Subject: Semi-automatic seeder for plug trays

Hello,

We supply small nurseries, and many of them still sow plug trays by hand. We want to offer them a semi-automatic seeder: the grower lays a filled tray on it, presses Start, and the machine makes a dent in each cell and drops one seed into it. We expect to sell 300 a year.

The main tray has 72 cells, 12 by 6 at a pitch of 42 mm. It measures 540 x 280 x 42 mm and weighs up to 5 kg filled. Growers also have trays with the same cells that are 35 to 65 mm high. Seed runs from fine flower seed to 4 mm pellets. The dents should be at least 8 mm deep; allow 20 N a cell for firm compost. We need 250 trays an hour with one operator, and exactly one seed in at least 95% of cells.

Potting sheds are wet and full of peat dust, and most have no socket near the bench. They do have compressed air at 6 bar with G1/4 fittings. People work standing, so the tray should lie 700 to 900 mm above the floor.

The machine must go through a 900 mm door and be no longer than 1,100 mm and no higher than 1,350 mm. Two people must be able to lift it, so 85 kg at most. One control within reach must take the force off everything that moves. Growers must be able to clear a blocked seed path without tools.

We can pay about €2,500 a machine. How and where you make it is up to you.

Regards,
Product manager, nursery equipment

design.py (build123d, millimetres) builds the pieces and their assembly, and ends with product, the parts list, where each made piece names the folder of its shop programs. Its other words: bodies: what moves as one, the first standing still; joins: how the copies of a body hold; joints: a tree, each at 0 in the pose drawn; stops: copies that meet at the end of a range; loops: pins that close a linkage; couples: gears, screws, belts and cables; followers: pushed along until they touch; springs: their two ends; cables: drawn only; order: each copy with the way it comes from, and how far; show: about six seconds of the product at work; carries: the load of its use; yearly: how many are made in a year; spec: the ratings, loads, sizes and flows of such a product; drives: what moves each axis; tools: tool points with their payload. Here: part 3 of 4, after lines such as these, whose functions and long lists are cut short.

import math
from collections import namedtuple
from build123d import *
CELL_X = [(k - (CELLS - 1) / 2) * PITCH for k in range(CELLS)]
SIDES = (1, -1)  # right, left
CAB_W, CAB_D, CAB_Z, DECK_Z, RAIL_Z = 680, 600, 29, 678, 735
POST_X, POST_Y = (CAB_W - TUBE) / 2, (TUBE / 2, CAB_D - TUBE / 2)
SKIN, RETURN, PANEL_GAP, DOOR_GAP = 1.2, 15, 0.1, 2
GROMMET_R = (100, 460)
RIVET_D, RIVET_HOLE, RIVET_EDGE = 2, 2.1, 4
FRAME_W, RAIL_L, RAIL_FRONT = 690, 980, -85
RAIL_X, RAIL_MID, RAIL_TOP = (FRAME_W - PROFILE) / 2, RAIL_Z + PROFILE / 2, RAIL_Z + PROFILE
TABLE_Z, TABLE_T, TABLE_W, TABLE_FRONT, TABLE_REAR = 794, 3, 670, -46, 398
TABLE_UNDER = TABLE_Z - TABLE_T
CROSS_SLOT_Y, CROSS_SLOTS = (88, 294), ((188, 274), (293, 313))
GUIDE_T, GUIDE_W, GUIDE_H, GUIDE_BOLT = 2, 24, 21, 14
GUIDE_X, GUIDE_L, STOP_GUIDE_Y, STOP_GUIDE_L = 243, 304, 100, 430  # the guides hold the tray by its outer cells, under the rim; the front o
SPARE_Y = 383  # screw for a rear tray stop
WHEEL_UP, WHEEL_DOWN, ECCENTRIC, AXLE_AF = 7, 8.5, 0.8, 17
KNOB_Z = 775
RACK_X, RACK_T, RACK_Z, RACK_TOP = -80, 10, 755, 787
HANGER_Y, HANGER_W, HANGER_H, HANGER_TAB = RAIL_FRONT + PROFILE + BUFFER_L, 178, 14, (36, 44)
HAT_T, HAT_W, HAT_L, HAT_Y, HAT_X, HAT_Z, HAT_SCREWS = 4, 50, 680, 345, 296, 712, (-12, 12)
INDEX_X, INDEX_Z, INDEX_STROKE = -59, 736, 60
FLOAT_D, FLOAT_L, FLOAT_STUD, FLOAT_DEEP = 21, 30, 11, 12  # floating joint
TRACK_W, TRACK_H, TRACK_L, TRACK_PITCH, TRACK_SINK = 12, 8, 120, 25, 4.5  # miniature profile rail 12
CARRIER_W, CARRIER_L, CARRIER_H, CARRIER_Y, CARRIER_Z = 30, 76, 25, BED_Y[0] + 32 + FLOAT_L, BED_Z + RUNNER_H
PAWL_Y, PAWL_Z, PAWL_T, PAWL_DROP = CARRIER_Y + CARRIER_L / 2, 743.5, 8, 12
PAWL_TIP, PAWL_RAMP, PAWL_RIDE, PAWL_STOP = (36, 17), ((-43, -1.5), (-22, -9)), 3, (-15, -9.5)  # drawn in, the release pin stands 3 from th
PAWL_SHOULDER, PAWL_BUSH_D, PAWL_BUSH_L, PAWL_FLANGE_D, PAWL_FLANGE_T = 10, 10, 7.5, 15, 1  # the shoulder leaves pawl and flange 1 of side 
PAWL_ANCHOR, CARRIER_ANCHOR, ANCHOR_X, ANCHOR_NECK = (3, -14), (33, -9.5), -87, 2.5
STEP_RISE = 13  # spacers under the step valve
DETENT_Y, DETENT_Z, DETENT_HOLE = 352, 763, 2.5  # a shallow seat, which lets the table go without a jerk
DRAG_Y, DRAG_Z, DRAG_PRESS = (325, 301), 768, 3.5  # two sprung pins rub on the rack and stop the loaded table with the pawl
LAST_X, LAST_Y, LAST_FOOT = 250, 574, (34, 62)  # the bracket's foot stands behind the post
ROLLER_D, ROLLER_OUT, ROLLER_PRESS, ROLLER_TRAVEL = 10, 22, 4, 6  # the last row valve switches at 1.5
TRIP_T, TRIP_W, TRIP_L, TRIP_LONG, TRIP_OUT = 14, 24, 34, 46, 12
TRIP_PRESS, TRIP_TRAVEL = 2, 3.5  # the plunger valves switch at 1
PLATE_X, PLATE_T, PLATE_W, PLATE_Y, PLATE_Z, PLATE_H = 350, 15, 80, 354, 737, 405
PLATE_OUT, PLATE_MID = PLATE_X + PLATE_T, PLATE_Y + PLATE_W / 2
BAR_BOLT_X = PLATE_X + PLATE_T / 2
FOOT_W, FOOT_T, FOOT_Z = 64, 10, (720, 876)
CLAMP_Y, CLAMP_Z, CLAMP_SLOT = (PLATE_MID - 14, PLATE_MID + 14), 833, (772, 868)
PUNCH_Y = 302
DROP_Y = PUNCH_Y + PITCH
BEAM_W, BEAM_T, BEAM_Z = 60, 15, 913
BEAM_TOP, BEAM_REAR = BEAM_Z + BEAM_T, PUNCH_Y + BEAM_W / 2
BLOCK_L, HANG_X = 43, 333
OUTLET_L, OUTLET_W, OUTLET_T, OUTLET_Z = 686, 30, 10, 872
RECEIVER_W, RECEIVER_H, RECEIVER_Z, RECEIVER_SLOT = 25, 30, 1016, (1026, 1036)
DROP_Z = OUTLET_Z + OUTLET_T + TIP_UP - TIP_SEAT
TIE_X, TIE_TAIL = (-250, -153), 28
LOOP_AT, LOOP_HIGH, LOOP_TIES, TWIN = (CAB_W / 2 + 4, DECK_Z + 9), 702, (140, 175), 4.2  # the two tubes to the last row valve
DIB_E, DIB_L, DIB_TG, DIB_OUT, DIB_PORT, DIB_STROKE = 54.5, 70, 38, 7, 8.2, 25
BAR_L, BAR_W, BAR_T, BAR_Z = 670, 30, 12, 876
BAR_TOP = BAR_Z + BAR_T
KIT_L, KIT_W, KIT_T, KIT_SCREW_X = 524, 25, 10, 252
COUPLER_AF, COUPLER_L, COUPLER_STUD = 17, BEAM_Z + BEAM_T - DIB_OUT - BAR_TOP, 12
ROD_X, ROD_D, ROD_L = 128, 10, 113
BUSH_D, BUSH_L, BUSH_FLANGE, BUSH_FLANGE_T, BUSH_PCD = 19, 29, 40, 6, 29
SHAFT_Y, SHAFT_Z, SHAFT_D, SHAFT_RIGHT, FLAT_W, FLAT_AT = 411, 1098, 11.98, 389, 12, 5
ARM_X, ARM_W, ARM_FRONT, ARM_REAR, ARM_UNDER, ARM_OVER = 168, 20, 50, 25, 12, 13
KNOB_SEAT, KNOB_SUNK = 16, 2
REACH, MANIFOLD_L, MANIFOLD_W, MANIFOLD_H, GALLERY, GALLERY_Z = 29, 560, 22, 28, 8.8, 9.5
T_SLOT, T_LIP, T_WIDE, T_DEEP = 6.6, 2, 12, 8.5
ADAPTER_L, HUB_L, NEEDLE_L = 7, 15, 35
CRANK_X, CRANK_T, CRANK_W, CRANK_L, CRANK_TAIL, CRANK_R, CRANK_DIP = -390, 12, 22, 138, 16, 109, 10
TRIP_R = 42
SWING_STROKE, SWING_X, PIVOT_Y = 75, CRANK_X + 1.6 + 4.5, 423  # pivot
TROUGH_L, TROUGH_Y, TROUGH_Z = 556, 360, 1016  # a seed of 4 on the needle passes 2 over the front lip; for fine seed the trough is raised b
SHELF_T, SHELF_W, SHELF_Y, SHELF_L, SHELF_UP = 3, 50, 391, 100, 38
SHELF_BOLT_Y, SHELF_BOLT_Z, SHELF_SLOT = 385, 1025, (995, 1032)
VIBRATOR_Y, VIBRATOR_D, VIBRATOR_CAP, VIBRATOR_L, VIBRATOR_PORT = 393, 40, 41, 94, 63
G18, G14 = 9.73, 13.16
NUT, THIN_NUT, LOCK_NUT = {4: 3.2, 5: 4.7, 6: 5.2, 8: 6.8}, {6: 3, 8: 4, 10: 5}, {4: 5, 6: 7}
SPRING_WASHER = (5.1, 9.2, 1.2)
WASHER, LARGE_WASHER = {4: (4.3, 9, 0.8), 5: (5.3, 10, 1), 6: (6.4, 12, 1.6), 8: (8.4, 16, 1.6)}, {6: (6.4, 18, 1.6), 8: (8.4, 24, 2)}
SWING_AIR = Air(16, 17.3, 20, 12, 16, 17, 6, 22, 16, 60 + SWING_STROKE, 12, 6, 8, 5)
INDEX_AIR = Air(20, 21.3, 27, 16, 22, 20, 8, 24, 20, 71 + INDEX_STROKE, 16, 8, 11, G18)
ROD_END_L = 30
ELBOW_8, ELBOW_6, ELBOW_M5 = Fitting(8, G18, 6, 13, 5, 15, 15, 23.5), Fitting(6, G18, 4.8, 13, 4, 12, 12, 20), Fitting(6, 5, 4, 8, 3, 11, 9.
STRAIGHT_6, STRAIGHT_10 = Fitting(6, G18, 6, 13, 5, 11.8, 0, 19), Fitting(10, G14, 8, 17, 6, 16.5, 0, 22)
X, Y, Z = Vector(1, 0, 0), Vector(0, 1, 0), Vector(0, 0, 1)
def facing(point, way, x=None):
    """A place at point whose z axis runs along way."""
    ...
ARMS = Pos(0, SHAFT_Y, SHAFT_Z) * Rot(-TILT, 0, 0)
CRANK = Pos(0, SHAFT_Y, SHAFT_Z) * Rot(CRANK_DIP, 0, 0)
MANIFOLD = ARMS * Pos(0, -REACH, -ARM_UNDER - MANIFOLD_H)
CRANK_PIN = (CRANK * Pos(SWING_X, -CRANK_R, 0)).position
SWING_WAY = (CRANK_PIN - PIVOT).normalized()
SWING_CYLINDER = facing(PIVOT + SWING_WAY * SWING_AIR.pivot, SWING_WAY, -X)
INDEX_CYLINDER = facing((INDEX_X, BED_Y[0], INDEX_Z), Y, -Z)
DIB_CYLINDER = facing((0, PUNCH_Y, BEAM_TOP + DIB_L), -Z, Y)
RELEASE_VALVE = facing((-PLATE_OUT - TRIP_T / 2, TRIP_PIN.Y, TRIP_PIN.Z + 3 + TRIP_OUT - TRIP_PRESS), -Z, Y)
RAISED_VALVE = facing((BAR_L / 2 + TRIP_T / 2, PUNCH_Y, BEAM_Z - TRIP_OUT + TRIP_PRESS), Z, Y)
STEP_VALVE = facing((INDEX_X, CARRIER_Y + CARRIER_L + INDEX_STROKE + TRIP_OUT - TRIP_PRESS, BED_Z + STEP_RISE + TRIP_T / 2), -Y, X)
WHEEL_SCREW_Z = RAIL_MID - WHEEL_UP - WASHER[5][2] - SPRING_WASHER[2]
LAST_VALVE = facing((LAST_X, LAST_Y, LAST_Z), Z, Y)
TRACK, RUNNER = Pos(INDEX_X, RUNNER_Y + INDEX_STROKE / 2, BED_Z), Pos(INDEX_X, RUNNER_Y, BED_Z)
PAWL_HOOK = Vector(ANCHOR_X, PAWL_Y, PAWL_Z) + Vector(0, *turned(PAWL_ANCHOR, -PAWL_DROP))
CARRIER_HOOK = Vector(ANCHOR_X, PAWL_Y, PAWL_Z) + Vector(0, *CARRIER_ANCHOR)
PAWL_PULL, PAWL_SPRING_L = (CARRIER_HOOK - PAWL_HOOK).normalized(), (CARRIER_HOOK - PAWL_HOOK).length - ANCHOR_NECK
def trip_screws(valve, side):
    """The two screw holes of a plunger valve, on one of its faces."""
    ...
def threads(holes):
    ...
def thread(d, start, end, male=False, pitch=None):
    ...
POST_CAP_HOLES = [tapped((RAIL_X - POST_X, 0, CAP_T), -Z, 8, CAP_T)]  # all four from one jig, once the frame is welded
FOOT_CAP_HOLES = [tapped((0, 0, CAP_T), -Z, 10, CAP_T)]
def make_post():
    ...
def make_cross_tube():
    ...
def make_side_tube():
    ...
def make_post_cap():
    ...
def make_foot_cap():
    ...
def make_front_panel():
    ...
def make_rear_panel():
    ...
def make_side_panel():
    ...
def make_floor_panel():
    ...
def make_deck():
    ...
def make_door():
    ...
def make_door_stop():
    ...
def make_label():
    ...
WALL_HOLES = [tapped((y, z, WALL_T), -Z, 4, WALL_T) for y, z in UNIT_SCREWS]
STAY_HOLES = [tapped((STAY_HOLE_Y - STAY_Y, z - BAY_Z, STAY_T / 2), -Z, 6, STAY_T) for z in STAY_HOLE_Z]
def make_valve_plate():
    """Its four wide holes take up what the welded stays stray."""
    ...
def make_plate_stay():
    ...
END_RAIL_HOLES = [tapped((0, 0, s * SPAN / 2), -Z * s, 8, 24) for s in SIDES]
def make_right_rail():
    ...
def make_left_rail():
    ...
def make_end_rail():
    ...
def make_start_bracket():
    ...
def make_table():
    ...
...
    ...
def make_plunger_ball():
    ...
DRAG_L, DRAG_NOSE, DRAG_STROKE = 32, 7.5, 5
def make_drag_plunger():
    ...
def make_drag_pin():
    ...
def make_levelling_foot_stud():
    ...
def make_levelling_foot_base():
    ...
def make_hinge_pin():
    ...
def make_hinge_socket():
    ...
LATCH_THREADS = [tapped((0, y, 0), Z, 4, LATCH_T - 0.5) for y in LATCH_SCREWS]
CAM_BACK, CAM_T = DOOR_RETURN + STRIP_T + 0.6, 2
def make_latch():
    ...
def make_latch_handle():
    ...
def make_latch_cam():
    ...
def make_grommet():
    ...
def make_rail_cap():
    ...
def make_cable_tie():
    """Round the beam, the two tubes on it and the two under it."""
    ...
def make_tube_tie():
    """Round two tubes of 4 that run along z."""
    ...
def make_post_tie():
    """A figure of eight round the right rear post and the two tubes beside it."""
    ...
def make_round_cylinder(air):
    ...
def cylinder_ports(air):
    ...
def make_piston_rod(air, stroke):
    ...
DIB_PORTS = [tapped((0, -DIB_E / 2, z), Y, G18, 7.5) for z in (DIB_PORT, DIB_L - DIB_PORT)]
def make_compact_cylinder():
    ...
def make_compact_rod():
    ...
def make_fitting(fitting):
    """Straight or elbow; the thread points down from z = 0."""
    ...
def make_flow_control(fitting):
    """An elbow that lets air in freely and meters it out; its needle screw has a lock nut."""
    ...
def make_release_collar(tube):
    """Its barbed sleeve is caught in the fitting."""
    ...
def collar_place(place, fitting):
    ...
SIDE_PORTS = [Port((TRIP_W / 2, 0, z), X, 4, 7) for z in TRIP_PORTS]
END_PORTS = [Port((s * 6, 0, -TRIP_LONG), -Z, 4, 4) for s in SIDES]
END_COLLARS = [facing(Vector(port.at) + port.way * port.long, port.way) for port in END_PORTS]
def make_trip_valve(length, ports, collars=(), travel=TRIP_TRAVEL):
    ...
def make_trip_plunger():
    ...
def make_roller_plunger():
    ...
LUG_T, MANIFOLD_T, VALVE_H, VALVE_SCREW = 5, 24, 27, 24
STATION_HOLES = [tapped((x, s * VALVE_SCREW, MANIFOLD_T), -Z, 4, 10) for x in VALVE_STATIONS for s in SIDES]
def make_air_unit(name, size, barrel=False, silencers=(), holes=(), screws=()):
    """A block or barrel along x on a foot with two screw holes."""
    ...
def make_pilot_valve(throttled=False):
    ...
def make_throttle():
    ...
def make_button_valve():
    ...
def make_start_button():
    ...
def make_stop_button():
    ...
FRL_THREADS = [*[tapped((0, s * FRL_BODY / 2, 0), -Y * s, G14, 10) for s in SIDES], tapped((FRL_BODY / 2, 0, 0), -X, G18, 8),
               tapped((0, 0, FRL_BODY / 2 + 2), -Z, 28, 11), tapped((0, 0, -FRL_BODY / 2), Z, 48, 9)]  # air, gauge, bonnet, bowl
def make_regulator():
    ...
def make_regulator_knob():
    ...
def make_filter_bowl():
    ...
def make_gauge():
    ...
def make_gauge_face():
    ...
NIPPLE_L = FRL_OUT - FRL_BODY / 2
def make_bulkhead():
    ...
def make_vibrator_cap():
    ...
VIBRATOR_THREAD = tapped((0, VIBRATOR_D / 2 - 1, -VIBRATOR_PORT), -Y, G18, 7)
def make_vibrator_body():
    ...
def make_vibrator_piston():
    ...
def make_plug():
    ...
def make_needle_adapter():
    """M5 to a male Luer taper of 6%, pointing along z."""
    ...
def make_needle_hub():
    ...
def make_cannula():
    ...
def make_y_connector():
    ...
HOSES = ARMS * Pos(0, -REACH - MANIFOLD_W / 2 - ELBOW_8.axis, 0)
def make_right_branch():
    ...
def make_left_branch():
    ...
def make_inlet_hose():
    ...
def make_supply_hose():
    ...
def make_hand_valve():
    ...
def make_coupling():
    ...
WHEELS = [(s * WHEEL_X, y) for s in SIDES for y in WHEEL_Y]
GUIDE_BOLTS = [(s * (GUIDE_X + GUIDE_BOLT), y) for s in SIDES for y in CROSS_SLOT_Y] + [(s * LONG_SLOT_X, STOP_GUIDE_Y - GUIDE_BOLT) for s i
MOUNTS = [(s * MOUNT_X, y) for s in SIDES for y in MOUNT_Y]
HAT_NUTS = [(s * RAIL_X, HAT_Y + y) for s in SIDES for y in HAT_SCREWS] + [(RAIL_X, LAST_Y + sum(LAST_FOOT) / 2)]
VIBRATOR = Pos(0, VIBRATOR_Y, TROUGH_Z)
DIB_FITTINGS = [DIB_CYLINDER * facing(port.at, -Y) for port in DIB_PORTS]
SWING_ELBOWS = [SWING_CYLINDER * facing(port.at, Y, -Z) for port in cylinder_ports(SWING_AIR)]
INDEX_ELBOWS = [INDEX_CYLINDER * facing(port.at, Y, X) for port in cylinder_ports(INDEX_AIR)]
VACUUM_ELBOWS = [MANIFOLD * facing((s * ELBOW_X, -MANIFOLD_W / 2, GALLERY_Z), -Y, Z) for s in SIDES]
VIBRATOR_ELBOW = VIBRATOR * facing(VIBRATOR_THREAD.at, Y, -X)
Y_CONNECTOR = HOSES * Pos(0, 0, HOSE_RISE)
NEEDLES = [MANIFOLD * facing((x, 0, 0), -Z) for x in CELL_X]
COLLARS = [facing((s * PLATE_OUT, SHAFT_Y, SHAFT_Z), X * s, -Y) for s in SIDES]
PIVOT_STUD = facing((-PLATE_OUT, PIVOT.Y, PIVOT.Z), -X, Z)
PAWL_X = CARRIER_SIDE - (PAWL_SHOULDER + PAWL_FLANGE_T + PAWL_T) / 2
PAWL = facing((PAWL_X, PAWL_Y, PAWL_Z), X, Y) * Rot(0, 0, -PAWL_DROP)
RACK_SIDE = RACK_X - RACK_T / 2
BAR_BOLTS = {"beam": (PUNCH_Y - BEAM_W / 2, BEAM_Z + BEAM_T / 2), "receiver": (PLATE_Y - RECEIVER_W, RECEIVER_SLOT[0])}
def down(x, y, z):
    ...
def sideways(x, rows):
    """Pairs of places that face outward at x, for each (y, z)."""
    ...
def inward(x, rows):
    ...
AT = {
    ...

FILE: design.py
    "Detent ball": [Pos(RACK_SIDE - BALL_SEATED, DETENT_Y, DETENT_Z)],
    "Drag plunger": [facing((RACK_SIDE - DRAG_STROKE + DRAG_PRESS, y, DRAG_Z), -X) for y in DRAG_Y],
    "Drag pin": [facing((RACK_SIDE, y, DRAG_Z), -X) for y in DRAG_Y],
    "Index cylinder": [INDEX_CYLINDER],
    "Index rod": [INDEX_CYLINDER],
    "Nose nut": [INDEX_CYLINDER * Pos(0, 0, HAT_T)],
    "Index lock nut": [facing((INDEX_X, CARRIER_Y - FLOAT_L, INDEX_Z), -Y)],
    "Floating joint": [facing((INDEX_X, CARRIER_Y - FLOAT_L, INDEX_Z), Y, X)],
    "Index track": [TRACK],
    "Index runner": [RUNNER],
    "Track screw": [Pos(p + Z * (TRACK_H - TRACK_SINK)) for p in TRACK_SCREWS],
    "Runner screw": [Pos(x, y, z - CARRIER_SINK) for x, y, z in CARRIER_SEATS],
    "Index elbow": INDEX_ELBOWS,
    "Index collar": [collar_place(place, ELBOW_6) for place in INDEX_ELBOWS],
    "Pawl carrier": [Pos()],
    "Pawl stop": [facing((PAWL_X + SPRING_PIN_L, PAWL_Y + PAWL_STOP[0], PAWL_Z + PAWL_STOP[1]), X, Y)],
    "Pawl": [PAWL],
    "Pawl bush": [PAWL * Pos(0, 0, PAWL_T)],
    "Pawl screw": [facing((CARRIER_SIDE, PAWL_Y, PAWL_Z), -X)],
    "Pawl anchor": [PAWL * down(*PAWL_ANCHOR, 0)],
    "Carrier anchor": [facing((CARRIER_SIDE, CARRIER_HOOK.Y, CARRIER_HOOK.Z), -X)],
    "Pawl spring": [facing(PAWL_HOOK + PAWL_PULL * (ANCHOR_NECK / 2), PAWL_PULL, X)],
    "Valve bracket": [Pos(0, LAST_Y, 0)],
    "Valve bracket screw": [down(*HAT_NUTS[-1], RAIL_Z - HAT_T)],
    "Trip valve": [STEP_VALVE, RELEASE_VALVE],
    "Trip plunger": [STEP_VALVE, RELEASE_VALVE * Pos(0, 0, -TRIP_PRESS)],
    "Roller valve": [LAST_VALVE],
    "Roller plunger": [LAST_VALVE],
    "Step valve spacer": [Pos(p - Z * STEP_RISE) for p in trip_screws(STEP_VALVE, -1)],
    "Step valve screw": [Pos(p) for p in trip_screws(STEP_VALVE, 1)],
    "Last valve screw": [facing(p, -X) for p in trip_screws(LAST_VALVE, 1)],
    "Release valve screw": [facing(p, -X) for p in trip_screws(RELEASE_VALVE, -1)],
    "Table": [Pos(0, 0, TABLE_Z)],
    "Rack hanger": [facing((0, HANGER_Y + TABLE_T, TABLE_UNDER), -Y, X)],
    "Last row cam": [Pos(LAST_X, 0, 0)],
    "Spare screw": [Pos(0, SPARE_Y, TABLE_Z)],
    "Rack": [facing((RACK_X, 0, 0), X, Y)],
    "Rack knob": [facing((RACK_X, TABLE_REAR, KNOB_Z), Y)],
    "Side guide": [Location((s * GUIDE_X, sum(CROSS_SLOT_Y) / 2, TABLE_Z), (0, 0, 90 - 90 * s)) for s in SIDES],
    "Front guide": [Location((0, STOP_GUIDE_Y, TABLE_Z), (0, 0, -90))],
    "Guide bolt": [Pos(x, y, TABLE_Z + GUIDE_T) for x, y in GUIDE_BOLTS],
    "Guide nut": [down(x, y, TABLE_UNDER) for x, y in [*GUIDE_BOLTS, (0, SPARE_Y)]],
    "Wheel axle": [Pos(x, y, RAIL_MID + WHEEL_UP) for x, y in WHEELS],
    "Wheel": [Pos(x, y, RAIL_MID) for x, y in WHEELS],
    "Wheel inner ring": [Pos(x, y, RAIL_MID + z) for x, y in WHEELS for z in (0, -WHEEL_UP)],
    "Wheel outer ring": [Pos(x, y, RAIL_MID + z) for x, y in WHEELS for z in (0, -WHEEL_UP)],
    "Wheel washer": [down(x, y, RAIL_MID - WHEEL_UP) for x, y in WHEELS],
    "Wheel lock washer": [Pos(x, y, WHEEL_SCREW_Z) for x, y in WHEELS],
    "Wheel screw": [down(x, y, WHEEL_SCREW_Z) for x, y in WHEELS],
    "Axle screw": [Pos(x, y + ECCENTRIC, TABLE_Z) for x, y in WHEELS],
    "Foot plate": [Location((s * FRAME_W / 2, PLATE_MID, 0), (0, 0, 90 - 90 * s)) for s in SIDES],
    "Foot plate screw": sideways(FRAME_W / 2 + FOOT_T, [(y, RAIL_MID) for y in CLAMP_Y]),
    "Right plate": [Pos(BAR_BOLT_X, 0, 0)],
    "Left plate": [Pos(-BAR_BOLT_X, 0, 0)],
    "Clamp washer": [facing((PLATE_OUT, y, CLAMP_Z), X, Y) for y in CLAMP_Y],
    "Clamp bolt": [facing((PLATE_OUT + WASHER[8][2], y, CLAMP_Z), X, Y) for y in CLAMP_Y],
    "Carriage bolt": [facing((-PLATE_OUT, y, CLAMP_Z), -X, Y) for y in CLAMP_Y],  # under the swing cylinder: the slots hold their necks, and only the nuts need a spanner
    "Clamp nut": inward(FRAME_W / 2, [(y, CLAMP_Z) for y in CLAMP_Y]),
    "Beam": [Pos(0, PUNCH_Y, BEAM_Z)],
    "Beam block": [Location((0, 0, BEAM_Z + BEAM_T / 2), (0, 90 - 90 * s, 0)) for s in SIDES],
    "Bar washer": [facing((s * BAR_BOLT_X, y, z), -Y) for y, z in BAR_BOLTS.values() for s in SIDES],
    **{f"{bar.capitalize()} bolt": [facing((s * BAR_BOLT_X, y - LARGE_WASHER[8][2], z), -Y) for s in SIDES] for bar, (y, z) in BAR_BOLTS.items()},
    "Outlet bar": [Pos(0, DROP_Y, OUTLET_Z)],
    "Outlet spacer": [Pos(s * HANG_X, DROP_Y, OUTLET_Z + OUTLET_T) for s in SIDES],
    "Outlet screw": [down(s * HANG_X, DROP_Y, OUTLET_Z) for s in SIDES],
    "Drop tip": [Pos(x, DROP_Y, OUTLET_Z + OUTLET_T) for x in CELL_X],
    "Drop tube": [Pos(x, DROP_Y, DROP_Z) for x in CELL_X],
    "Receiving bar": [Pos(0, DROP_Y, RECEIVER_Z)],
    "Cable tie": [Pos(x, 0, 0) for x in TIE_X],
    "Tube tie": [facing((x, GROMMET_R[1], LOOP_HIGH), X, Z) for x in LOOP_TIES],
    "Post tie": [Pos(POST_X, POST_Y[1], LOOP_AT[1])],
    "Dibbler cylinder": [DIB_CYLINDER],
    "Dibbler rod": [DIB_CYLINDER],
    "Cylinder screw": [Pos(x, PUNCH_Y + y, BEAM_TOP + DIB_L) for x, y in DIB_SCREWS],
    "Dibbler fitting": DIB_FITTINGS,
    "Dibbler collar": [collar_place(place, STRAIGHT_6) for place in DIB_FITTINGS],
    "Ball bush": [Pos(s * ROD_X, PUNCH_Y, BEAM_TOP) for s in SIDES],
    "Bush screw": [Pos(x, PUNCH_Y + y, BEAM_TOP + BUSH_FLANGE_T) for x, y in BUSH_SCREWS],
    "Coupler": [Pos(0, PUNCH_Y, BAR_TOP)],
    "Coupler screw": [down(0, PUNCH_Y, BAR_Z)],
    "Punch carrier": [Pos(0, PUNCH_Y, BAR_Z)],
    "Guide rod": [Pos(s * ROD_X, PUNCH_Y, BAR_TOP) for s in SIDES],
    "Guide rod screw": [down(s * ROD_X, PUNCH_Y, BAR_Z) for s in SIDES],
    "Return spring": [Pos(s * ROD_X, PUNCH_Y, BEAM_TOP + BUSH_L) for s in SIDES],
    "Spring washer": [Pos(s * ROD_X, PUNCH_Y, BAR_TOP + ROD_L) for s in SIDES],
    "Spring bolt": [Pos(s * ROD_X, PUNCH_Y, BAR_TOP + ROD_L + LARGE_WASHER[6][2]) for s in SIDES],
    "Punch strip": [Pos(0, PUNCH_Y, BAR_Z)],
    "Strip screw": [down(s * KIT_SCREW_X, PUNCH_Y, BAR_Z - KIT_T) for s in SIDES],
    "Punch": [Pos(x, PUNCH_Y, BAR_Z - KIT_T) for x in CELL_X],
    "Punch screw": [Pos(x, PUNCH_Y, BAR_Z) for x in CELL_X],
    "Raised valve": [RAISED_VALVE],
    "Raised plunger": [RAISED_VALVE * Pos(0, 0, -TRIP_PRESS)],
    "Raised collar": [RAISED_VALVE * place for place in END_COLLARS],
    "Raised valve screw": [facing(p, X) for p in trip_screws(RAISED_VALVE, -1)],
    "Shaft inner ring": inward(PLATE_OUT, [(SHAFT_Y, SHAFT_Z)]),
    "Shaft outer ring": inward(PLATE_OUT, [(SHAFT_Y, SHAFT_Z)]),
    "Swing shaft": [ARMS],
    "Collar": COLLARS,
    "Collar screw": [place * facing((SHAFT_D / 2 + 8, 0, COLLAR_SCREW), X) for place in COLLARS],
    "Arm": [ARMS * Pos(s * ARM_X, 0, 0) for s in SIDES],
    "Arm screw": [ARMS * facing((s * ARM_X, FLAT_AT + 16, 0), Y) for s in SIDES],
    "Arm knob": [ARMS * Pos(s * ARM_X, -REACH, ARM_OVER - KNOB_SUNK) for s in SIDES],
    "Manifold": [MANIFOLD],
    "Manifold nut": [MANIFOLD * Pos(s * ARM_X, 0, MANIFOLD_H - T_LIP) for s in SIDES],
    "Manifold plug": [MANIFOLD * facing((s * MANIFOLD_L / 2, 0, GALLERY_Z), X * s) for s in SIDES],
    "Needle adapter": NEEDLES,
    "Needle hub": [place * Pos(0, 0, ADAPTER_L) for place in NEEDLES],
    "Cannula": [place * Pos(0, 0, ADAPTER_L) for place in NEEDLES],
    "Vacuum elbow": VACUUM_ELBOWS,

    "Vacuum collar": [collar_place(place, ELBOW_8) for place in VACUUM_ELBOWS],
    "Right branch": [HOSES],
    "Left branch": [HOSES],
    "Y connector": [Y_CONNECTOR],
    "Crank": [CRANK * Pos(CRANK_X, 0, 0)],
    "Crank pin": [CRANK * Pos(CRANK_MID, 0, -10)],
    "Trip pin": [CRANK * facing((SHAFT_LEFT, -TRIP_R, 0), X)],
    "Rod end washer": [CRANK * facing((CRANK_X, -CRANK_R, 0), X)],
    "Rod end": [facing(CRANK_PIN, SWING_WAY, X)],
    "Rod end ball": [facing(CRANK_PIN, X)],
    "Rod end bolt": [facing(CRANK_PIN + X * 4.5, X)],
    "Swing cylinder": [SWING_CYLINDER],
    "Swing rod": [SWING_CYLINDER * Pos(0, 0, SWING_STROKE)],
    "Swing lock nut": [facing(CRANK_PIN - SWING_WAY * ROD_END_L, -SWING_WAY)],
    "Swing elbow": SWING_ELBOWS,
    "Swing collar": [collar_place(place, ELBOW_M5) for place in SWING_ELBOWS],
    "Pivot stud": [PIVOT_STUD],
    "Pivot washer": [PIVOT_STUD * Pos(0, 0, STUD_SHOULDER)],
    "Pivot nut": [PIVOT_STUD * Pos(0, 0, STUD_SHOULDER + WASHER[4][2])],
    "Trough": [Pos(0, TROUGH_Y, TROUGH_Z)],
    "Trough end": [facing((s * (TROUGH_L + SKIN) / 2, TROUGH_Y, TROUGH_Z), X, Y) for s in SIDES],
    "Right trough bracket": [Pos(PLATE_X, SHELF_Y, SHELF_Z)],
    "Left trough bracket": [Pos(-PLATE_X, SHELF_Y, SHELF_Z)],
    "Bracket washer": sideways(PLATE_OUT, [(SHELF_BOLT_Y, SHELF_BOLT_Z)]),
    "Bracket bolt": sideways(PLATE_OUT + WASHER[6][2], [(SHELF_BOLT_Y, SHELF_BOLT_Z)]),
    "Bracket nut": inward(PLATE_X - SHELF_T, [(SHELF_BOLT_Y, SHELF_BOLT_Z)]),
    "Mount foot": [Pos(x, y, SHELF_Z) for x, y in MOUNTS],
    "Mount rubber": [Pos(x, y, SHELF_Z) for x, y in MOUNTS],
    "Mount head": [down(x, y, TROUGH_Z) for x, y in MOUNTS],
    "Mount screw": [down(x, y, SHELF_Z - SHELF_T) for x, y in MOUNTS],
    "Trough screw": [Pos(x, y, TROUGH_Z + SKIN) for x, y in MOUNTS],
    "Vibrator cap": [VIBRATOR],
    "Vibrator body": [VIBRATOR],
    "Vibrator piston": [VIBRATOR],
    "Vibrator washer": [VIBRATOR * Pos(0, 0, SKIN)],
    "Vibrator screw": [VIBRATOR * Pos(0, 0, SKIN + LARGE_WASHER[6][2])],
    "Vibrator elbow": [VIBRATOR_ELBOW],
    "Vibrator collar": [collar_place(VIBRATOR_ELBOW, ELBOW_6)],
}


def copies(name, piece):
    return [place * piece for place in AT[name]]


if __name__ == "__main__":
    assembly = Compound(children=[
        *copies("Post", make_post()),  # Post
        *copies("Post cap", make_post_cap()),  # Post cap
        *copies("Foot cap", make_foot_cap()),  # Foot cap
        *copies("Cross tube", make_cross_tube()),  # Cross tube
        *copies("Side tube", make_side_tube()),  # Side tube
        *copies("Plate stay", make_plate_stay()),  # Plate stay
        *copies("Valve plate", make_valve_plate()),  # Valve plate
        *copies("Plate washer", make_ring(*LARGE_WASHER[6])),  # Plate washer
        *copies("Plate screw", make_cap_screw(6, 10)),  # Plate screw
        *copies("Front panel", make_front_panel()),  # Front panel
        *copies("Rear panel", make_rear_panel()),  # Rear panel
        *copies("Side panel", make_side_panel()),  # Side panel
        *copies("Floor panel", make_floor_panel()),  # Floor panel
        *copies("Deck", make_deck()),  # Deck
        *copies("Door", make_door()),  # Door
        *copies("Door stop", make_door_stop()),  # Door stop
        *copies("Hinge pin", make_hinge_pin()),  # Hinge pin
        *copies("Hinge socket", make_hinge_socket()),  # Hinge socket
        *copies("Latch", make_latch()),  # Latch
        *copies("Latch handle", make_latch_handle()),  # Latch handle
        *copies("Latch cam", make_latch_cam()),  # Latch cam
        *copies("Cam screw", make_button_screw(5, 8)),  # Cam screw
        *copies("Latch screw", make_button_screw(4, 6)),  # Latch screw
        *copies("Foot stud", make_levelling_foot_stud()),  # Foot stud
        *copies("Foot nut", make_nut(10, THIN_NUT[10])),  # Foot nut
        *copies("Foot base", make_levelling_foot_base()),  # Foot base
        *copies("Grommet", make_grommet()),  # Grommet
        *copies("Label", make_label()),  # Label
        *copies("Label rivet", make_rivet(RIVET_D, 2 * SKIN)),  # Label rivet
        *copies("Valve manifold", make_air_unit("Valve manifold", (120, 60, MANIFOLD_T), silencers=[((-60, s * 15, 12), -X) for s in SIDES], holes=STATION_HOLES)),  # Valve manifold
        *copies("Air distributor", make_air_unit("Air distributor", (96, 24, 24))),  # Air distributor
        *copies("Dump valve", make_air_unit("Dump valve", (70, 30, 30), silencers=[((-35, 0, 17), -X)])),  # Dump valve
        *copies("Pilot distributor", make_air_unit("Pilot distributor", (50, 24, 24))),  # Pilot distributor
        *copies("Shuttle valve", make_air_unit("Shuttle valve", (50, 20, 24))),  # Shuttle valve
        *copies("And valve", make_air_unit("And valve", (50, 20, 24))),  # And valve
        *copies("Timing reservoir", make_air_unit("Timing reservoir", (70, 36, 20), barrel=True, screws=[(0, 0, 36)])),  # Timing reservoir
        *copies("Swing tee", make_air_unit("Swing tee", (70, 24, 24))),  # Swing tee
        *copies("Run valve", make_air_unit("Run valve", (70, 24, 24))),  # Run valve
        *copies("Vacuum ejector", make_air_unit("Vacuum ejector", (70, 20, 26), silencers=[((35, 0, 17), X)])),  # Vacuum ejector
        *copies("Vacuum filter", make_air_unit("Vacuum filter", (60, 30, 17), barrel=True)),  # Vacuum filter
        *copies("Pilot valve", make_pilot_valve()),  # Pilot valve
        *copies("Dibbler valve", make_pilot_valve(throttled=True)),  # Dibbler valve
        *copies("Index valve", make_pilot_valve(throttled=True)),  # Index valve
        *copies("Swing valve", make_pilot_valve()),  # Swing valve
        *copies("Valve screw", make_cap_screw(4, 35)),  # Valve screw
        *copies("Unit screw", make_cap_screw(4, 10)),  # Unit screw
        *copies("Throttle", make_throttle()),  # Throttle
        *copies("Throttle nut", make_nut(12, 3, 16)),  # Throttle nut
        *copies("Regulator", make_regulator()),  # Regulator
        *copies("Regulator knob", make_regulator_knob()),  # Regulator knob
        *copies("Filter bowl", make_filter_bowl()),  # Filter bowl
        *copies("Gauge", make_gauge()),  # Gauge
        *copies("Gauge face", make_gauge_face()),  # Gauge face
        *copies("Bulkhead", make_bulkhead()),  # Bulkhead
        *copies("Bulkhead nut", make_nut(14, 4, 19)),  # Bulkhead nut
        *copies("Regulator screw", make_button_screw(5, 10)),  # Regulator screw
        *copies("Regulator nut", make_nut(5)),  # Regulator nut
        *copies("Inlet fitting", make_fitting(STRAIGHT_10)),  # Inlet fitting
        *copies("Inlet collar", make_release_collar(10)),  # Inlet collar
        *copies("Inlet hose", make_inlet_hose()),  # Inlet hose
        *copies("Hand valve", make_hand_valve()),  # Hand valve
        *copies("Supply hose", make_supply_hose()),  # Supply hose
        *copies("Coupling", make_coupling()),  # Coupling
        *copies("Right rail", make_right_rail()),  # Right rail
        *copies("Left rail", make_left_rail()),  # Left rail
        *copies("End rail", make_end_rail()),  # End rail
        *copies("Corner screw", make_cap_screw(8, 50)),  # Corner screw
        *copies("Rail screw", make_cap_screw(8, 40)),  # Rail screw
        *copies("Rail cap", make_rail_cap()),  # Rail cap
        *copies("Slot nut", make_slot_nut(8)),  # Slot nut
        *copies("Buffer nut", make_slot_nut(6)),  # Buffer nut
        *copies("Buffer", make_buffer()),  # Buffer
        *copies("Start slot nut", make_slot_nut(6)),  # Start slot nut
        *copies("Start bracket", make_start_bracket()),  # Start bracket
        *copies("Start bracket screw", make_button_screw(6, 12)),  # Start bracket screw
        *copies("Start valve", make_button_valve()),  # Start valve
        *copies("Start button", make_start_button()),  # Start button
        *copies("Start valve nut", make_nut(12, 3, 16)),  # Start valve nut
        *copies("Stop valve", make_button_valve()),  # Stop valve
        *copies("Stop button", make_stop_button()),  # Stop button
        *copies("Stop valve nut", make_nut(12, 3, 16)),  # Stop valve nut
        *copies("Index beam", make_index_beam()),  # Index beam
        *copies("Index beam screw", make_cap_screw(8, 16)),  # Index beam screw
        *copies("Index bed", make_index_bed()),  # Index bed
        *copies("Bed screw", make_cap_screw(6, 16)),  # Bed screw
        *copies("Bed nut", make_lock_nut(6)),  # Bed nut
        *copies("Index cheek", make_index_cheek()),  # Index cheek
        *copies("Cheek screw", make_cap_screw(6, 20)),  # Cheek screw
        *copies("Release pin", make_dowel(6, 24)),  # Release pin
        *copies("Detent", make_ball_plunger()),  # Detent
        *copies("Detent ball", make_plunger_ball()),  # Detent ball
        *copies("Drag plunger", make_drag_plunger()),  # Drag plunger
        *copies("Drag pin", make_drag_pin()),  # Drag pin
        *copies("Index cylinder", make_round_cylinder(INDEX_AIR)),  # Index cylinder
        *copies("Index rod", make_piston_rod(INDEX_AIR, INDEX_STROKE)),  # Index rod
        *copies("Nose nut", make_nut(22, 7, 27)),  # Nose nut
        *copies("Index lock nut", make_nut(8, THIN_NUT[8])),  # Index lock nut
        *copies("Index elbow", make_fitting(ELBOW_6)),  # Index elbow
        *copies("Index collar", make_release_collar(6)),  # Index collar
        *copies("Floating joint", make_floating_joint()),  # Floating joint
        *copies("Index track", make_index_track()),  # Index track
        *copies("Index runner", make_index_runner()),  # Index runner
        *copies("Track screw", make_cap_screw(3, 8)),  # Track screw
        *copies("Runner screw", make_cap_screw(3, 25)),  # Runner screw
        *copies("Pawl carrier", make_pawl_carrier()),  # Pawl carrier
        *copies("Pawl stop", make_spring_pin_pin()),  # Pawl stop
        *copies("Pawl bush", make_pawl_bush()),  # Pawl bush
        *copies("Pawl", make_pawl()),  # Pawl
        *copies("Pawl screw", make_shoulder_screw(8, PAWL_SHOULDER, 6, 11)),  # Pawl screw
        *copies("Pawl anchor", make_spring_anchor(PAWL_X - ANCHOR_X)),  # Pawl anchor
        *copies("Carrier anchor", make_spring_anchor(CARRIER_SIDE - ANCHOR_X)),  # Carrier anchor
        *copies("Pawl spring", make_pawl_spring()),  # Pawl spring
        *copies("Valve bracket", make_valve_bracket()),  # Valve bracket
        *copies("Valve bracket screw", make_cap_screw(8, 16)),  # Valve bracket screw
        *copies("Trip valve", make_trip_valve(TRIP_L, SIDE_PORTS)),  # Trip valve
        *copies("Trip plunger", make_trip_plunger()),  # Trip plunger
        *copies("Roller valve", make_trip_valve(TRIP_L, SIDE_PORTS, travel=ROLLER_TRAVEL)),  # Roller valve
        *copies("Roller plunger", make_roller_plunger()),  # Roller plunger
        *copies("Step valve spacer", make_ring(4.3, 8, STEP_RISE)),  # Step valve spacer
        *copies("Step valve screw", make_cap_screw(4, 30)),  # Step valve screw
        *copies("Last valve screw", make_cap_screw(4, 18)),  # Last valve screw
        *copies("Release valve screw", make_cap_screw(4, 20)),  # Release valve screw
        *copies("Table", make_table()),  # Table
        *copies("Rack hanger", make_rack_hanger()),  # Rack hanger
        *copies("Last row cam", make_last_row_cam()),  # Last row cam
        *copies("Spare screw", make_button_screw(6, 12)),  # Spare screw
        *copies("Rack", make_rack()),  # Rack
        *copies("Rack knob", make_star_knob(32, 21, 16)),  # Rack knob
        *copies("Side guide", make_side_guide()),  # Side guide
        *copies("Front guide", make_front_guide()),  # Front guide
        *copies("Guide bolt", make_hex_bolt(6, 12)),  # Guide bolt
        *copies("Guide nut", make_flange_nut()),  # Guide nut
        *copies("Wheel axle", make_wheel_axle()),  # Wheel axle
        *copies("Wheel", make_wheel()),  # Wheel
        *copies("Wheel inner ring", make_ring(8, 12.5, 7)),  # Wheel inner ring
        *copies("Wheel outer ring", make_ring(12.52, 22, 7)),  # Wheel outer ring
        *copies("Wheel washer", make_ring(*WASHER[5])),  # Wheel washer
        *copies("Wheel lock washer", make_ring(*SPRING_WASHER)),  # Wheel lock washer
        *copies("Wheel screw", make_button_screw(5, 12)),  # Wheel screw
        *copies("Axle screw", make_button_screw(6, 12)),  # Axle screw
        *copies("Foot plate", make_foot_plate()),  # Foot plate
        *copies("Foot plate screw", make_sunk_screw(8, 20)),  # Foot plate screw
        *copies("Right plate", make_right_plate()),  # Right plate
        *copies("Left plate", make_left_plate()),  # Left plate
        *copies("Clamp washer", make_ring(*WASHER[8])),  # Clamp washer
        *copies("Clamp bolt", make_hex_bolt(8, 30)),  # Clamp bolt
        *copies("Carriage bolt", make_carriage_bolt(8, 30)),  # Carriage bolt
        *copies("Clamp nut", make_nut(8)),  # Clamp nut
        *copies("Beam", make_beam()),  # Beam
        *copies("Beam block", make_beam_block()),  # Beam block
        *copies("Bar washer", make_ring(*LARGE_WASHER[8])),  # Bar washer
        *copies("Beam bolt", make_hex_bolt(8, 100)),  # Beam bolt
        *copies("Receiver bolt", make_hex_bolt(8, 40)),  # Receiver bolt
        *copies("Outlet bar", make_outlet_bar()),  # Outlet bar
        *copies("Outlet spacer", make_outlet_spacer()),  # Outlet spacer
        *copies("Outlet screw", make_cap_screw(6, 55)),  # Outlet screw
        *copies("Drop tip", make_drop_tip()),  # Drop tip
        *copies("Drop tube", make_drop_tube()),  # Drop tube
        *copies("Receiving bar", make_receiving_bar()),  # Receiving bar
        *copies("Cable tie", make_cable_tie()),  # Cable tie
        *copies("Tube tie", make_tube_tie()),  # Tube tie
        *copies("Post tie", make_post_tie()),  # Post tie
        *copies("Dibbler cylinder", make_compact_cylinder()),  # Dibbler cylinder
        *copies("Dibbler rod", make_compact_rod()),  # Dibbler rod
        *copies("Cylinder screw", make_cap_screw(5, 80)),  # Cylinder screw
        *copies("Dibbler fitting", make_fitting(STRAIGHT_6)),  # Dibbler fitting
        *copies("Dibbler collar", make_release_collar(6)),  # Dibbler collar
        *copies("Ball bush", make_ball_bush()),  # Ball bush
        *copies("Bush screw", make_button_screw(4, 12)),  # Bush screw
        *copies("Coupler", make_coupler()),  # Coupler
        *copies("Coupler screw", make_sunk_screw(8, 25)),  # Coupler screw
        *copies("Punch carrier", make_punch_carrier()),  # Punch carrier
        *copies("Guide rod", make_guide_rod()),  # Guide rod
        *copies("Guide rod screw", make_sunk_screw(6, 25)),  # Guide rod screw
        *copies("Return spring", make_return_spring()),  # Return spring
        *copies("Spring washer", make_ring(*LARGE_WASHER[6])),  # Spring washer
        *copies("Spring bolt", make_hex_bolt(6, 12)),  # Spring bolt
        *copies("Punch strip", make_punch_strip()),  # Punch strip
        *copies("Strip screw", make_button_screw(6, 20)),  # Strip screw
        *copies("Punch", make_punch()),  # Punch
        *copies("Punch screw", make_sunk_screw(5, 20)),  # Punch screw
        *copies("Raised valve", make_trip_valve(TRIP_LONG, END_PORTS, END_COLLARS)),  # Raised valve
        *copies("Raised plunger", make_trip_plunger()),  # Raised plunger
        *copies("Raised collar", make_release_collar(4)),  # Raised collar
        *copies("Raised valve screw", make_button_screw(4, 25)),  # Raised valve screw
        *copies("Shaft inner ring", make_ring(12, 17.1, 8)),  # Shaft inner ring
        *copies("Shaft outer ring", make_ring(17.14, 28, 8)),  # Shaft outer ring
        *copies("Swing shaft", make_swing_shaft()),  # Swing shaft
        *copies("Collar", make_collar()),  # Collar
        *copies("Collar screw", make_set_screw(6, 8)),  # Collar screw
        *copies("Arm", make_arm()),  # Arm
        *copies("Arm screw", make_set_screw(6, 16)),  # Arm screw
        *copies("Arm knob", make_star_knob(40, 26, 30)),  # Arm knob
        *copies("Manifold", make_manifold()),  # Manifold
        *copies("Manifold nut", make_manifold_nut()),  # Manifold nut
        *copies("Manifold plug", make_plug()),  # Manifold plug
        *copies("Needle adapter", make_needle_adapter()),  # Needle adapter
        *copies("Needle hub", make_needle_hub()),  # Needle hub
        *copies("Cannula", make_cannula()),  # Cannula
        *copies("Vacuum elbow", make_fitting(ELBOW_8)),  # Vacuum elbow
        *copies("Vacuum collar", make_release_collar(8)),  # Vacuum collar
        *copies("Right branch", make_right_branch()),  # Right branch
        *copies("Left branch", make_left_branch()),  # Left branch
        *copies("Y connector", make_y_connector()),  # Y connector
        *copies("Crank", make_crank()),  # Crank
        *copies("Crank pin", make_dowel(4, 20)),  # Crank pin
        *copies("Trip pin", make_dowel(6, 35)),  # Trip pin
        *copies("Rod end washer", make_ring(*WASHER[6])),  # Rod end washer
        *copies("Rod end", make_rod_end()),  # Rod end
        *copies("Rod end ball", make_rod_end_ball()),  # Rod end ball
        *copies("Rod end bolt", make_hex_bolt(6, 20)),  # Rod end bolt
        *copies("Swing cylinder", make_round_cylinder(SWING_AIR)),  # Swing cylinder
        *copies("Swing rod", make_piston_rod(SWING_AIR, SWING_STROKE)),  # Swing rod
        *copies("Swing lock nut", make_nut(6, THIN_NUT[6])),  # Swing lock nut
        *copies("Swing elbow", make_flow_control(ELBOW_M5)),  # Swing elbow
        *copies("Swing collar", make_release_collar(6)),  # Swing collar
        *copies("Pivot stud", make_pivot_stud()),  # Pivot stud
        *copies("Pivot washer", make_ring(*WASHER[4])),  # Pivot washer
        *copies("Pivot nut", make_lock_nut(4)),  # Pivot nut
        *copies("Trough", make_trough()),  # Trough
        *copies("Trough end", make_trough_end()),  # Trough end
        *copies("Right trough bracket", make_right_trough_bracket()),  # Right trough bracket
        *copies("Left trough bracket", make_left_trough_bracket()),  # Left trough bracket
        *copies("Bracket washer", make_ring(*WASHER[6])),  # Bracket washer
        *copies("Bracket bolt", make_hex_bolt(6, 30)),  # Bracket bolt
        *copies("Bracket nut", make_lock_nut(6)),  # Bracket nut
        *copies("Mount foot", make_mount_plate()),  # Mount foot
        *copies("Mount rubber", make_mount_rubber()),  # Mount rubber
        *copies("Mount head", make_mount_plate()),  # Mount head
        *copies("Mount screw", make_button_screw(4, 6)),  # Mount screw
        *copies("Trough screw", make_button_screw(4, 5)),  # Trough screw
        *copies("Vibrator cap", make_vibrator_cap()),  # Vibrator cap
        *copies("Vibrator body", make_vibrator_body()),  # Vibrator body
        *copies("Vibrator piston", make_vibrator_piston()),  # Vibrator piston
        *copies("Vibrator washer", make_ring(*LARGE_WASHER[6])),  # Vibrator washer
        *copies("Vibrator screw", make_button_screw(6, 12)),  # Vibrator screw
        *copies("Vibrator elbow", make_fitting(ELBOW_6)),  # Vibrator elbow
        *copies("Vibrator collar", make_release_collar(6)),  # Vibrator collar
    ])


# ---------------------------------------------------------------- The product
def every(*names):
    return [f"{name}-{k + 1}" for name in names for k in range(len(AT[name]))]


def some(name, *numbers):
    return [f"{name}-{k}" for k in numbers]


def made(material, finish, holes=(), studs=()):
    return {"material": material, "finish": finish, **({"threads": threads(holes) + list(studs)} if threads(holes) else {})}


def unit(name, material, finish, grams, *listed, **more):
    return {"bought": name, "material": material, "finish": finish, "grams": grams, **({"threads": list(listed)} if listed else {}), **more}


def stud(d, start, end, pitch=None):
    return thread(d, (0, 0, start), (0, 0, end), True, pitch)


def nut(d, start, end, pitch=None):
    return thread(d, (0, 0, start), (0, 0, end), False, pitch)


SS, SS_CUT, ALU, PROFILE_ALU, POM = "stainless steel 304", "stainless steel 303", "aluminium 6061-T6", "aluminium 6063-T6", "acetal (POM)"
STEEL, BRIGHT, ZINC, BLACK, WHITE, BLUE = "stainless steel", "aluminium", "zinc steel", "black plastic", "white plastic", "#2348c0 plastic"
MADE = {
    **{name: made(SS, STEEL) for name in ("Post", "Cross tube", "Side tube", "Front panel", "Rear panel", "Side panel", "Floor panel", "Deck", "Door", "Door stop", "Label",
                                          "Start bracket", "Table", "Rack hanger", "Last row cam", "Side guide", "Front guide", "Index beam", "Trough", "Trough end", "Right trough bracket", "Left trough bracket")},
    "Post cap": made(SS, STEEL, POST_CAP_HOLES),
    "Foot cap": made(SS, STEEL, FOOT_CAP_HOLES),
    "Plate stay": made(SS, STEEL, STAY_HOLES),
    "Valve plate": made(SS, STEEL, WALL_HOLES),
    "Right rail": made(PROFILE_ALU, BRIGHT),
    "Left rail": made(PROFILE_ALU, BRIGHT),
    "End rail": made(PROFILE_ALU, BRIGHT, END_RAIL_HOLES),
    "Rack": made(SS, STEEL, RACK_HOLES),
    "Wheel": made(POM, BLACK),
    "Wheel axle": made(SS_CUT, STEEL, AXLE_HOLES),
    "Index bed": made(SS, STEEL, BED_HOLES),
    "Pawl carrier": made(ALU, BRIGHT, CARRIER_HOLES),
    "Pawl": made("stainless steel 420", STEEL, PAWL_HOLES),
    "Pawl spring": made(SS, STEEL),
    "Index cheek": made(ALU, BRIGHT, CHEEK_HOLES),
    "Valve bracket": made(SS, STEEL, LAST_HOLES),
    "Right plate": made(ALU, BRIGHT, plate_holes(1)),
    "Left plate": made(ALU, BRIGHT, plate_holes(-1)),
    **{name: made(ALU, BRIGHT) for name in ("Foot plate", "Outlet bar", "Outlet spacer", "Receiving bar", "Punch strip")},
    "Beam": made(ALU, BRIGHT, BEAM_HOLES),
    "Beam block": made(ALU, BRIGHT, BLOCK_HOLES),
    "Drop tube": made("acrylic", "clear"),
    "Drop tip": made(POM, WHITE),
    "Punch carrier": made(ALU, BRIGHT, BAR_HOLES),
    "Punch": made(ALU, BRIGHT, PUNCH_HOLES),
    "Coupler": made(SS_CUT, STEEL, COUPLER_HOLES, [stud(8, COUPLER_L + RELIEF_L, COUPLER_L + COUPLER_STUD)]),
    "Guide rod": made("hardened shaft steel", "chrome", ROD_HOLES),
    "Return spring": made(SS, STEEL),
    "Swing shaft": made(SS_CUT, STEEL),
    "Pivot stud": made(SS_CUT, STEEL, studs=[stud(6, -STUD_RELIEF[6][1], -STUD_FOOT), stud(4, STUD_SHOULDER + STUD_RELIEF[4][1], STUD_SHOULDER + STUD_TIP)]),
    "Collar": made(ALU, BRIGHT, COLLAR_HOLES),
    "Arm": made(ALU, BRIGHT, ARM_HOLES),
    "Crank": made(ALU, BRIGHT, CRANK_HOLES),
    "Manifold": made(PROFILE_ALU, BRIGHT, MANIFOLD_HOLES),
}
STANDARD = {
    "ISO4762 M3x8": ["Track screw"], "ISO4762 M3x25": ["Runner screw"], "ISO4762 M4x30": ["Step valve screw"], "ISO4762 M6x10": ["Plate screw"], "RIVET 2x2.4": ["Label rivet"],
    "ISO4762 M4x10": ["Unit screw"], "ISO4762 M4x18": ["Last valve screw"], "ISO4762 M4x20": ["Release valve screw"], "ISO4762 M4x35": ["Valve screw"], "ISO4762 M5x80": ["Cylinder screw"],
    "ISO4762 M6x16": ["Bed screw"], "ISO4762 M6x20": ["Cheek screw"], "ISO4762 M6x55": ["Outlet screw"],
    "ISO4762 M8x16": ["Index beam screw", "Valve bracket screw"], "ISO4762 M8x40": ["Rail screw"], "ISO4762 M8x50": ["Corner screw"],
    "ISO7380 M4x5": ["Trough screw"], "ISO7380 M4x6": ["Latch screw", "Mount screw"], "ISO7380 M4x12": ["Bush screw"], "ISO7380 M4x25": ["Raised valve screw"],
    "ISO7380 M5x8": ["Cam screw"], "ISO7380 M5x10": ["Regulator screw"], "ISO7380 M5x12": ["Wheel screw"], "ISO7380 M6x12": ["Axle screw", "Spare screw", "Vibrator screw", "Start bracket screw"], "ISO7380 M6x20": ["Strip screw"],
    "ISO10642 M5x20": ["Punch screw"], "ISO10642 M6x25": ["Guide rod screw"], "ISO10642 M8x20": ["Foot plate screw"], "ISO10642 M8x25": ["Coupler screw"],
    "ISO4017 M6x12": ["Guide bolt", "Spring bolt"], "ISO4017 M6x20": ["Rod end bolt"], "ISO4017 M6x30": ["Bracket bolt"],
    "ISO4017 M8x30": ["Clamp bolt"], "ISO4017 M8x40": ["Receiver bolt"], "ISO4017 M8x100": ["Beam bolt"],
    "ISO4026 M6x8": ["Collar screw"], "ISO4026 M6x16": ["Arm screw"],
    "ISO4032 M5": ["Regulator nut"], "ISO4032 M8": ["Clamp nut"], "ISO4035 M6": ["Swing lock nut"], "ISO4035 M8": ["Index lock nut"], "ISO4035 M10": ["Foot nut"],
    "ISO10511 M4": ["Pivot nut"], "ISO7040 M6": ["Bed nut", "Bracket nut"],
    "ISO7089 M4": ["Pivot washer"], "ISO7089 M5": ["Wheel washer"], "ISO7089 M6": ["Rod end washer", "Bracket washer"], "ISO7089 M8": ["Clamp washer"],
    "ISO2338 4x20": ["Crank pin"], "ISO2338 6x24": ["Release pin"], "ISO2338 6x35": ["Trip pin"],
    "BEARING 608": ["Wheel inner ring", "Wheel outer ring"], "BEARING 6001": ["Shaft inner ring", "Shaft outer ring"],
}
HINGE_SOLD, LATCH_SOLD, FOOT_SOLD = "weld-on bullet hinge 12 x 75, stainless", "flush cabinet latch 145 x 30 with swing handle and cam", "levelling foot M10 x 40, base 40, 300 kg"
FRL_SOLD = "filter-regulator G1/4 with square gauge and wall bracket, 10 bar"
INDEX_SOLD, SWING_SOLD, DIB_SOLD = "round air cylinder 20 x 60, end cushions of 15, 188 N at 6 bar", "round air cylinder 16 x 75, 121 N at 6 bar", "compact air cylinder 40 x 25, rubber end buffers, inside thread M8, 754 N at 6 bar"
TRIP_SOLD, RAISED_SOLD = "3/2 plunger valve, spring return, piped normally shut or open, side ports for 4 mm tube, 10 bar", "3/2 plunger valve, spring return, end ports for 4 mm tube, 10 bar"
VIBRATOR_SOLD, NEEDLE_SOLD = "piston vibrator, a self-reversing air cylinder of bore 20 with silencer, 40 N at 6 bar", "blunt Luer needle 1.2 x 0.6"
START_SOLD, DRAG_SOLD = "3/2 push-button valve, spring return, panel bush M12 x 1, 4 mm tube, 10 bar", "spring plunger M16 x 32, acetal pin, socket, 45 to 98 N"
STOP_SOLD = "3/2 emergency stop valve, normally open, latching mushroom 30, twist release, panel bush M12 x 1, 4 mm tube, 10 bar"
ROLLER_SOLD, TRACK_SOLD = "3/2 roller plunger valve, normally open, spring return, side ports for 4 mm tube, 10 bar", "profile rail and carriage miniature 12, long, stainless, 120 long, 3.72 kN"
DETENT_SOLD, ROD_END_SOLD, MOUNT_SOLD = "spring ball detent M8 x 18, 15 to 30 N", "cylinder rod eye M6, bore 6", "anti-vibration mount 15 x 15, tapped M4 at both ends"


def fitting_pieces(body, collar, fitting, grams, kind=None):
    size = {G18: "G1/8", G14: "G1/4", 5: "M5"}[fitting.thread]
    name = f"push-in {kind or ('elbow' if fitting.axis else 'fitting')} {size}, {fitting.tube} mm tube, 10 bar"
    return {body: unit(name, "brass", BLACK if fitting.axis else "nickel", grams, stud(fitting.thread, 0, -fitting.thread_l)), collar: unit(name, "pom", BLUE, 0.3)}


def cylinder_pieces(name, sold, air, grams, *nose):
    return {f"{name} cylinder": unit(sold, "stainless steel 304 and aluminium", BRIGHT, grams[0], *nose, *threads(cylinder_ports(air))),
            f"{name} rod": unit(sold, STEEL, "chrome", grams[1], stud(air.rod, air.out, air.out + air.thread_l))}


def air_hose(d, bore, grams):
    return unit(f"clear polyurethane air hose {d} x {bore}, 10 bar", "TPU", "clear", grams, flexible=True, tube=d)


UNITS_SOLD = {
    "Hinge pin": unit(HINGE_SOLD, SS, STEEL, 42), "Hinge socket": unit(HINGE_SOLD, SS, STEEL, 30),
    "Latch": unit(LATCH_SOLD, "zinc", "chrome", 130, *threads(LATCH_THREADS)),
    "Latch handle": unit(LATCH_SOLD, "zinc", "chrome", 55, nut(5, -CAM_BACK - CAM_T, 11 - CAM_BACK - CAM_T)),
    "Latch cam": unit(LATCH_SOLD, ZINC, ZINC, 11),
    "Foot stud": unit(FOOT_SOLD, ZINC, ZINC, 41, stud(10, 0, 40)), "Foot base": unit(FOOT_SOLD, "pa6", BLACK, 8),
    "Grommet": unit("rubber grommet for a 40 mm hole, 40 x 32, 1.2 mm panel", "rubber", "black rubber", 6),
    "Valve manifold": unit("valve sub-base, four stations, with silencers, 10 bar", "aluminium", BRIGHT, 380, *threads(STATION_HOLES)),
    **{name: unit("5/2 valve, air pilot and spring return, 10 bar", "aluminium", BRIGHT, 85) for name in ("Pilot valve", "Swing valve")},
    **{name: unit("5/2 valve, air pilot and spring return, two exhaust throttles, 10 bar", "aluminium", BRIGHT, 90) for name in ("Index valve", "Dibbler valve")},
    "Dump valve": unit("3/2 soft-start and dump valve, air pilot and spring return, with silencer, 8 mm tube, 10 bar", "aluminium", BRIGHT, 190),
    "Run valve": unit("3/2 valve, normally shut, air pilot and spring return, 4 mm tube, 10 bar", "aluminium", BRIGHT, 100),
    "Shuttle valve": unit("shuttle valve (OR), 4 mm tube, 10 bar", "aluminium", BRIGHT, 65), "And valve": unit("two-pressure valve (AND), 4 mm tube, 10 bar", "aluminium", BRIGHT, 65),
    "Stop valve": unit(STOP_SOLD, "brass", "nickel", 52, stud(12, 0, 9)), "Stop button": unit(STOP_SOLD, "pom", "#c0281e plastic", 8),
    "Start valve": unit(START_SOLD, "brass", "nickel", 48, stud(12, 0, 9)), "Start button": unit(START_SOLD, "pom", BLACK, 1),
    "Air distributor": unit("air distributor block, six push-in ports, 10 bar", "aluminium", BRIGHT, 150),
    "Pilot distributor": unit("air distributor block, three push-in ports, 10 bar", "aluminium", BRIGHT, 80),
    "Swing tee": unit("air distributor block, four push-in ports, 10 bar", "aluminium", BRIGHT, 100),
    "Timing reservoir": unit("air timer, 0.1 to 3 s: reservoir with throttle and check valve, 4 mm tube, 10 bar", "aluminium", BRIGHT, 120),
    "Vacuum ejector": unit("vacuum ejector with throttled blow-off port and silencer, nozzle 1.5, 63 l/min", "aluminium", BRIGHT, 110),
    "Vacuum filter": unit("inline vacuum filter, 8 mm tube", "PC", WHITE, 45),
    "Throttle": unit("panel flow control valve, 6 mm tube, 10 bar", "brass", "nickel", 55, stud(12, 0, 9)),
    **{name: unit("panel nut M12 x 1", "brass", "nickel", 2.7, nut(12, 0, 3)) for name in ("Throttle nut", "Start valve nut", "Stop valve nut")},

    "Regulator": unit(FRL_SOLD, "aluminium", "light grey paint", 330, *threads(FRL_THREADS)), "Regulator knob": unit(FRL_SOLD, "pom", BLACK, 30, stud(28, 0, -10)),
    "Filter bowl": unit(FRL_SOLD, "PC", WHITE, 70, stud(48, 0, 8)), "Gauge": unit(FRL_SOLD, "ABS", BLUE, 15, stud(G18, 0, -7)), "Gauge face": unit(FRL_SOLD, "PC", WHITE, 1),
    "Bulkhead": unit("bulkhead nipple G1/4 to 8 mm tube, M14 x 1, 10 bar", "brass", "nickel", 80, stud(14, 0, -10), stud(G14, NIPPLE_L, NIPPLE_L + 8)),
    "Bulkhead nut": unit("panel nut M14 x 1", "brass", "nickel", 5, nut(14, 0, 4)),
    **fitting_pieces("Inlet fitting", "Inlet collar", STRAIGHT_10, 24),
    "Inlet hose": air_hose(10, 6.5, 31), "Supply hose": air_hose(10, 6.5, 38), "Right branch": air_hose(8, 5, 6), "Left branch": air_hose(8, 5, 6),
    "Hand valve": unit("inline 3/2 hand valve, venting, 10 mm tube, 10 bar", "pbt", WHITE, 42),
    "Coupling": unit("quick coupling plug, 10 mm tube, 10 bar", "mild steel", "blackened steel", 48),
    "Rail cap": unit("end cap for 45 x 45 profile", "pa6", BLACK, 10),
    "Slot nut": unit("slot nut M8 for slot 10", ZINC, ZINC, 16, nut(8, -7.5, 1.8)),
    **{name: unit("slot nut M6 for slot 10", ZINC, ZINC, 18, nut(6, -7.5, 1.8)) for name in ("Buffer nut", "Start slot nut")},
    "Manifold nut": unit("slot nut M6 for slot 6", ZINC, ZINC, 7, nut(6, -5.5, 1.5)),
    "Guide nut": unit("serrated flange nut M6, class 8, zinc plated, DIN 6923", ZINC, ZINC, 3.8, nut(6, 0, 6)),
    "Wheel lock washer": unit("spring lock washer M5, DIN 127 B, 5.1 x 9.2 x 1.2", ZINC, ZINC, 0.4),
    "Pawl stop": unit("slotted spring pin ISO 8752 5 x 30, heavy duty, stainless", "stainless spring steel 301", STEEL, 2.8),
    "Carriage bolt": unit("carriage bolt M8 x 30, DIN 603, stainless A2", SS, STEEL, 18, stud(8, -8, -30)),
    "Drag plunger": unit(DRAG_SOLD, "mild steel", "blackened steel", 31, stud(16, 0, DRAG_L)), "Drag pin": unit(DRAG_SOLD, "pom", WHITE, 1),
    "Buffer": unit("rubber buffer 20 x 25, M6 stud", "rubber", "black rubber", 16, stud(6, 0, -12)),
    **{name: unit(MOUNT_SOLD, ZINC, ZINC, 2.6, nut(4, 0, MOUNT_DEEP)) for name in ("Mount foot", "Mount head")}, "Mount rubber": unit(MOUNT_SOLD, "rubber", "black rubber", 2.2),
    "Detent": unit(DETENT_SOLD, "mild steel", "blackened steel", 5.4, stud(8, 0, PLUNGER_L)), "Detent ball": unit(DETENT_SOLD, "hardened steel", "hardened steel", 0.4),
    **cylinder_pieces("Index", INDEX_SOLD, INDEX_AIR, (160, 66), stud(INDEX_AIR.nose, 0, INDEX_AIR.nose_l)), **cylinder_pieces("Swing", SWING_SOLD, SWING_AIR, (87, 39)),
    "Nose nut": unit("cylinder nose nut M22 x 1.5", ZINC, ZINC, 14, nut(22, 0, 7)),
    **fitting_pieces("Index elbow", "Index collar", ELBOW_6, 12), **fitting_pieces("Vibrator elbow", "Vibrator collar", ELBOW_6, 12),
    **fitting_pieces("Swing elbow", "Swing collar", ELBOW_M5, 8, "meter-out flow control elbow"), **fitting_pieces("Vacuum elbow", "Vacuum collar", ELBOW_8, 15),
    **fitting_pieces("Dibbler fitting", "Dibbler collar", STRAIGHT_6, 11),
    "Pawl screw": unit("shoulder screw ISO 7379, 8 x 10, M6, stainless A2", SS, STEEL, 11, stud(6, 0, -11)),
    "Pawl bush": unit("flanged plain bush 8 x 10 x 7.5, flange 15, plastic", "pom", "grey plastic", 0.5),
    "Pawl anchor": unit("spring anchor post M4 x 7, stainless", SS, STEEL, 1.1, stud(4, 0, -7)), "Carrier anchor": unit("spring anchor post M4 x 16, stainless", SS, STEEL, 3.2, stud(4, 0, -7)),
    "Floating joint": unit("floating joint for a piston rod M8, 0.75 off the axis, 5 degrees", ZINC, ZINC, 52, nut(8, 0, FLOAT_DEEP + 1), stud(8, FLOAT_L, FLOAT_L + FLOAT_STUD)),
    "Index track": unit(TRACK_SOLD, "stainless steel 420", "ground steel", 78), "Index runner": unit(TRACK_SOLD, "stainless steel 420", "ground steel", 54, *threads(RUNNER_THREADS)),
    "Step valve spacer": unit("aluminium spacer 8 x 4.3 x 13", "aluminium", BRIGHT, 1.3),
    "Roller valve": unit(ROLLER_SOLD, "aluminium", BRIGHT, 28), "Roller plunger": unit(ROLLER_SOLD, STEEL, STEEL, 9),
    "Trip valve": unit(TRIP_SOLD, "aluminium", BRIGHT, 28), "Trip plunger": unit(TRIP_SOLD, STEEL, STEEL, 4),
    "Raised valve": unit(RAISED_SOLD, "aluminium", BRIGHT, 36), "Raised plunger": unit(RAISED_SOLD, STEEL, STEEL, 4), "Raised collar": unit(RAISED_SOLD, "pom", BLUE, 0.2),
    "Rack knob": unit("star knob 32, M6x16 stud, DIN 6336", "pa6, glass-filled", BLACK, 16, stud(6, 0, -16)),
    "Arm knob": unit("star knob 40, M6x30 stud", "pa6, glass-filled", BLACK, 26, stud(6, 0, -30)),
    "Bar washer": unit("large washer ISO7093 M8, 24 x 2, zinc steel", "mild steel", ZINC, 6.2),
    **{name: unit("large washer ISO7093 M6, 18 x 1.6, zinc steel", "mild steel", ZINC, 2.8) for name in ("Spring washer", "Vibrator washer", "Plate washer")},
    "Cable tie": unit("cable tie 3.6 x 200, nylon, 180 N", "pa66", WHITE, 1, flexible=True),
    "Post tie": unit("cable tie 3.6 x 250, nylon, 180 N", "pa66", WHITE, 1, flexible=True),
    "Tube tie": unit("nylon tie 3.6 wide, cut short", "pa66", WHITE, 0.3, flexible=True),
    "Dibbler cylinder": unit(DIB_SOLD, "aluminium", BRIGHT, 391, *threads(DIB_PORTS)),
    "Dibbler rod": unit(DIB_SOLD, STEEL, STEEL, 72, nut(8, DIB_L + DIB_OUT, DIB_L + DIB_OUT - 14)),
    "Ball bush": unit("linear ball bush 10 x 19 x 29, flanged, 372 N", "bearing steel", "ground steel", 72),
    "Manifold plug": unit("screw plug G1/8 with sealing ring", "brass", "nickel", 12, stud(G18, 0, -8)),
    "Needle adapter": unit("Luer adapter, male, M5 with sealing ring", "brass", "nickel", 3, stud(5, 0, -4.5)),
    "Needle hub": unit(NEEDLE_SOLD, "PP", BLUE, 0.3), "Cannula": unit(NEEDLE_SOLD, SS, STEEL, 0.1),
    "Y connector": unit("push-in Y connector, 8 mm tube, 10 bar", "pbt", BLACK, 14),
    "Rod end": unit(ROD_END_SOLD, ZINC, ZINC, 19.6, nut(6, -ROD_END_L, 12.5 - ROD_END_L)), "Rod end ball": unit(ROD_END_SOLD, "bearing steel", "chrome", 5.4),
    "Vibrator cap": unit(VIBRATOR_SOLD, "aluminium", "#c0281e paint", 105, nut(6, 0, -11), nut(28, -VIBRATOR_CAP, 11 - VIBRATOR_CAP)),
    "Vibrator body": unit(VIBRATOR_SOLD, "aluminium", "grey paint", 130, stud(28, -VIBRATOR_CAP, 10 - VIBRATOR_CAP), *threads([VIBRATOR_THREAD])),
    "Vibrator piston": unit(VIBRATOR_SOLD, "hardened steel", "ground steel", 148),
}

TRIPS = ("step", "release")
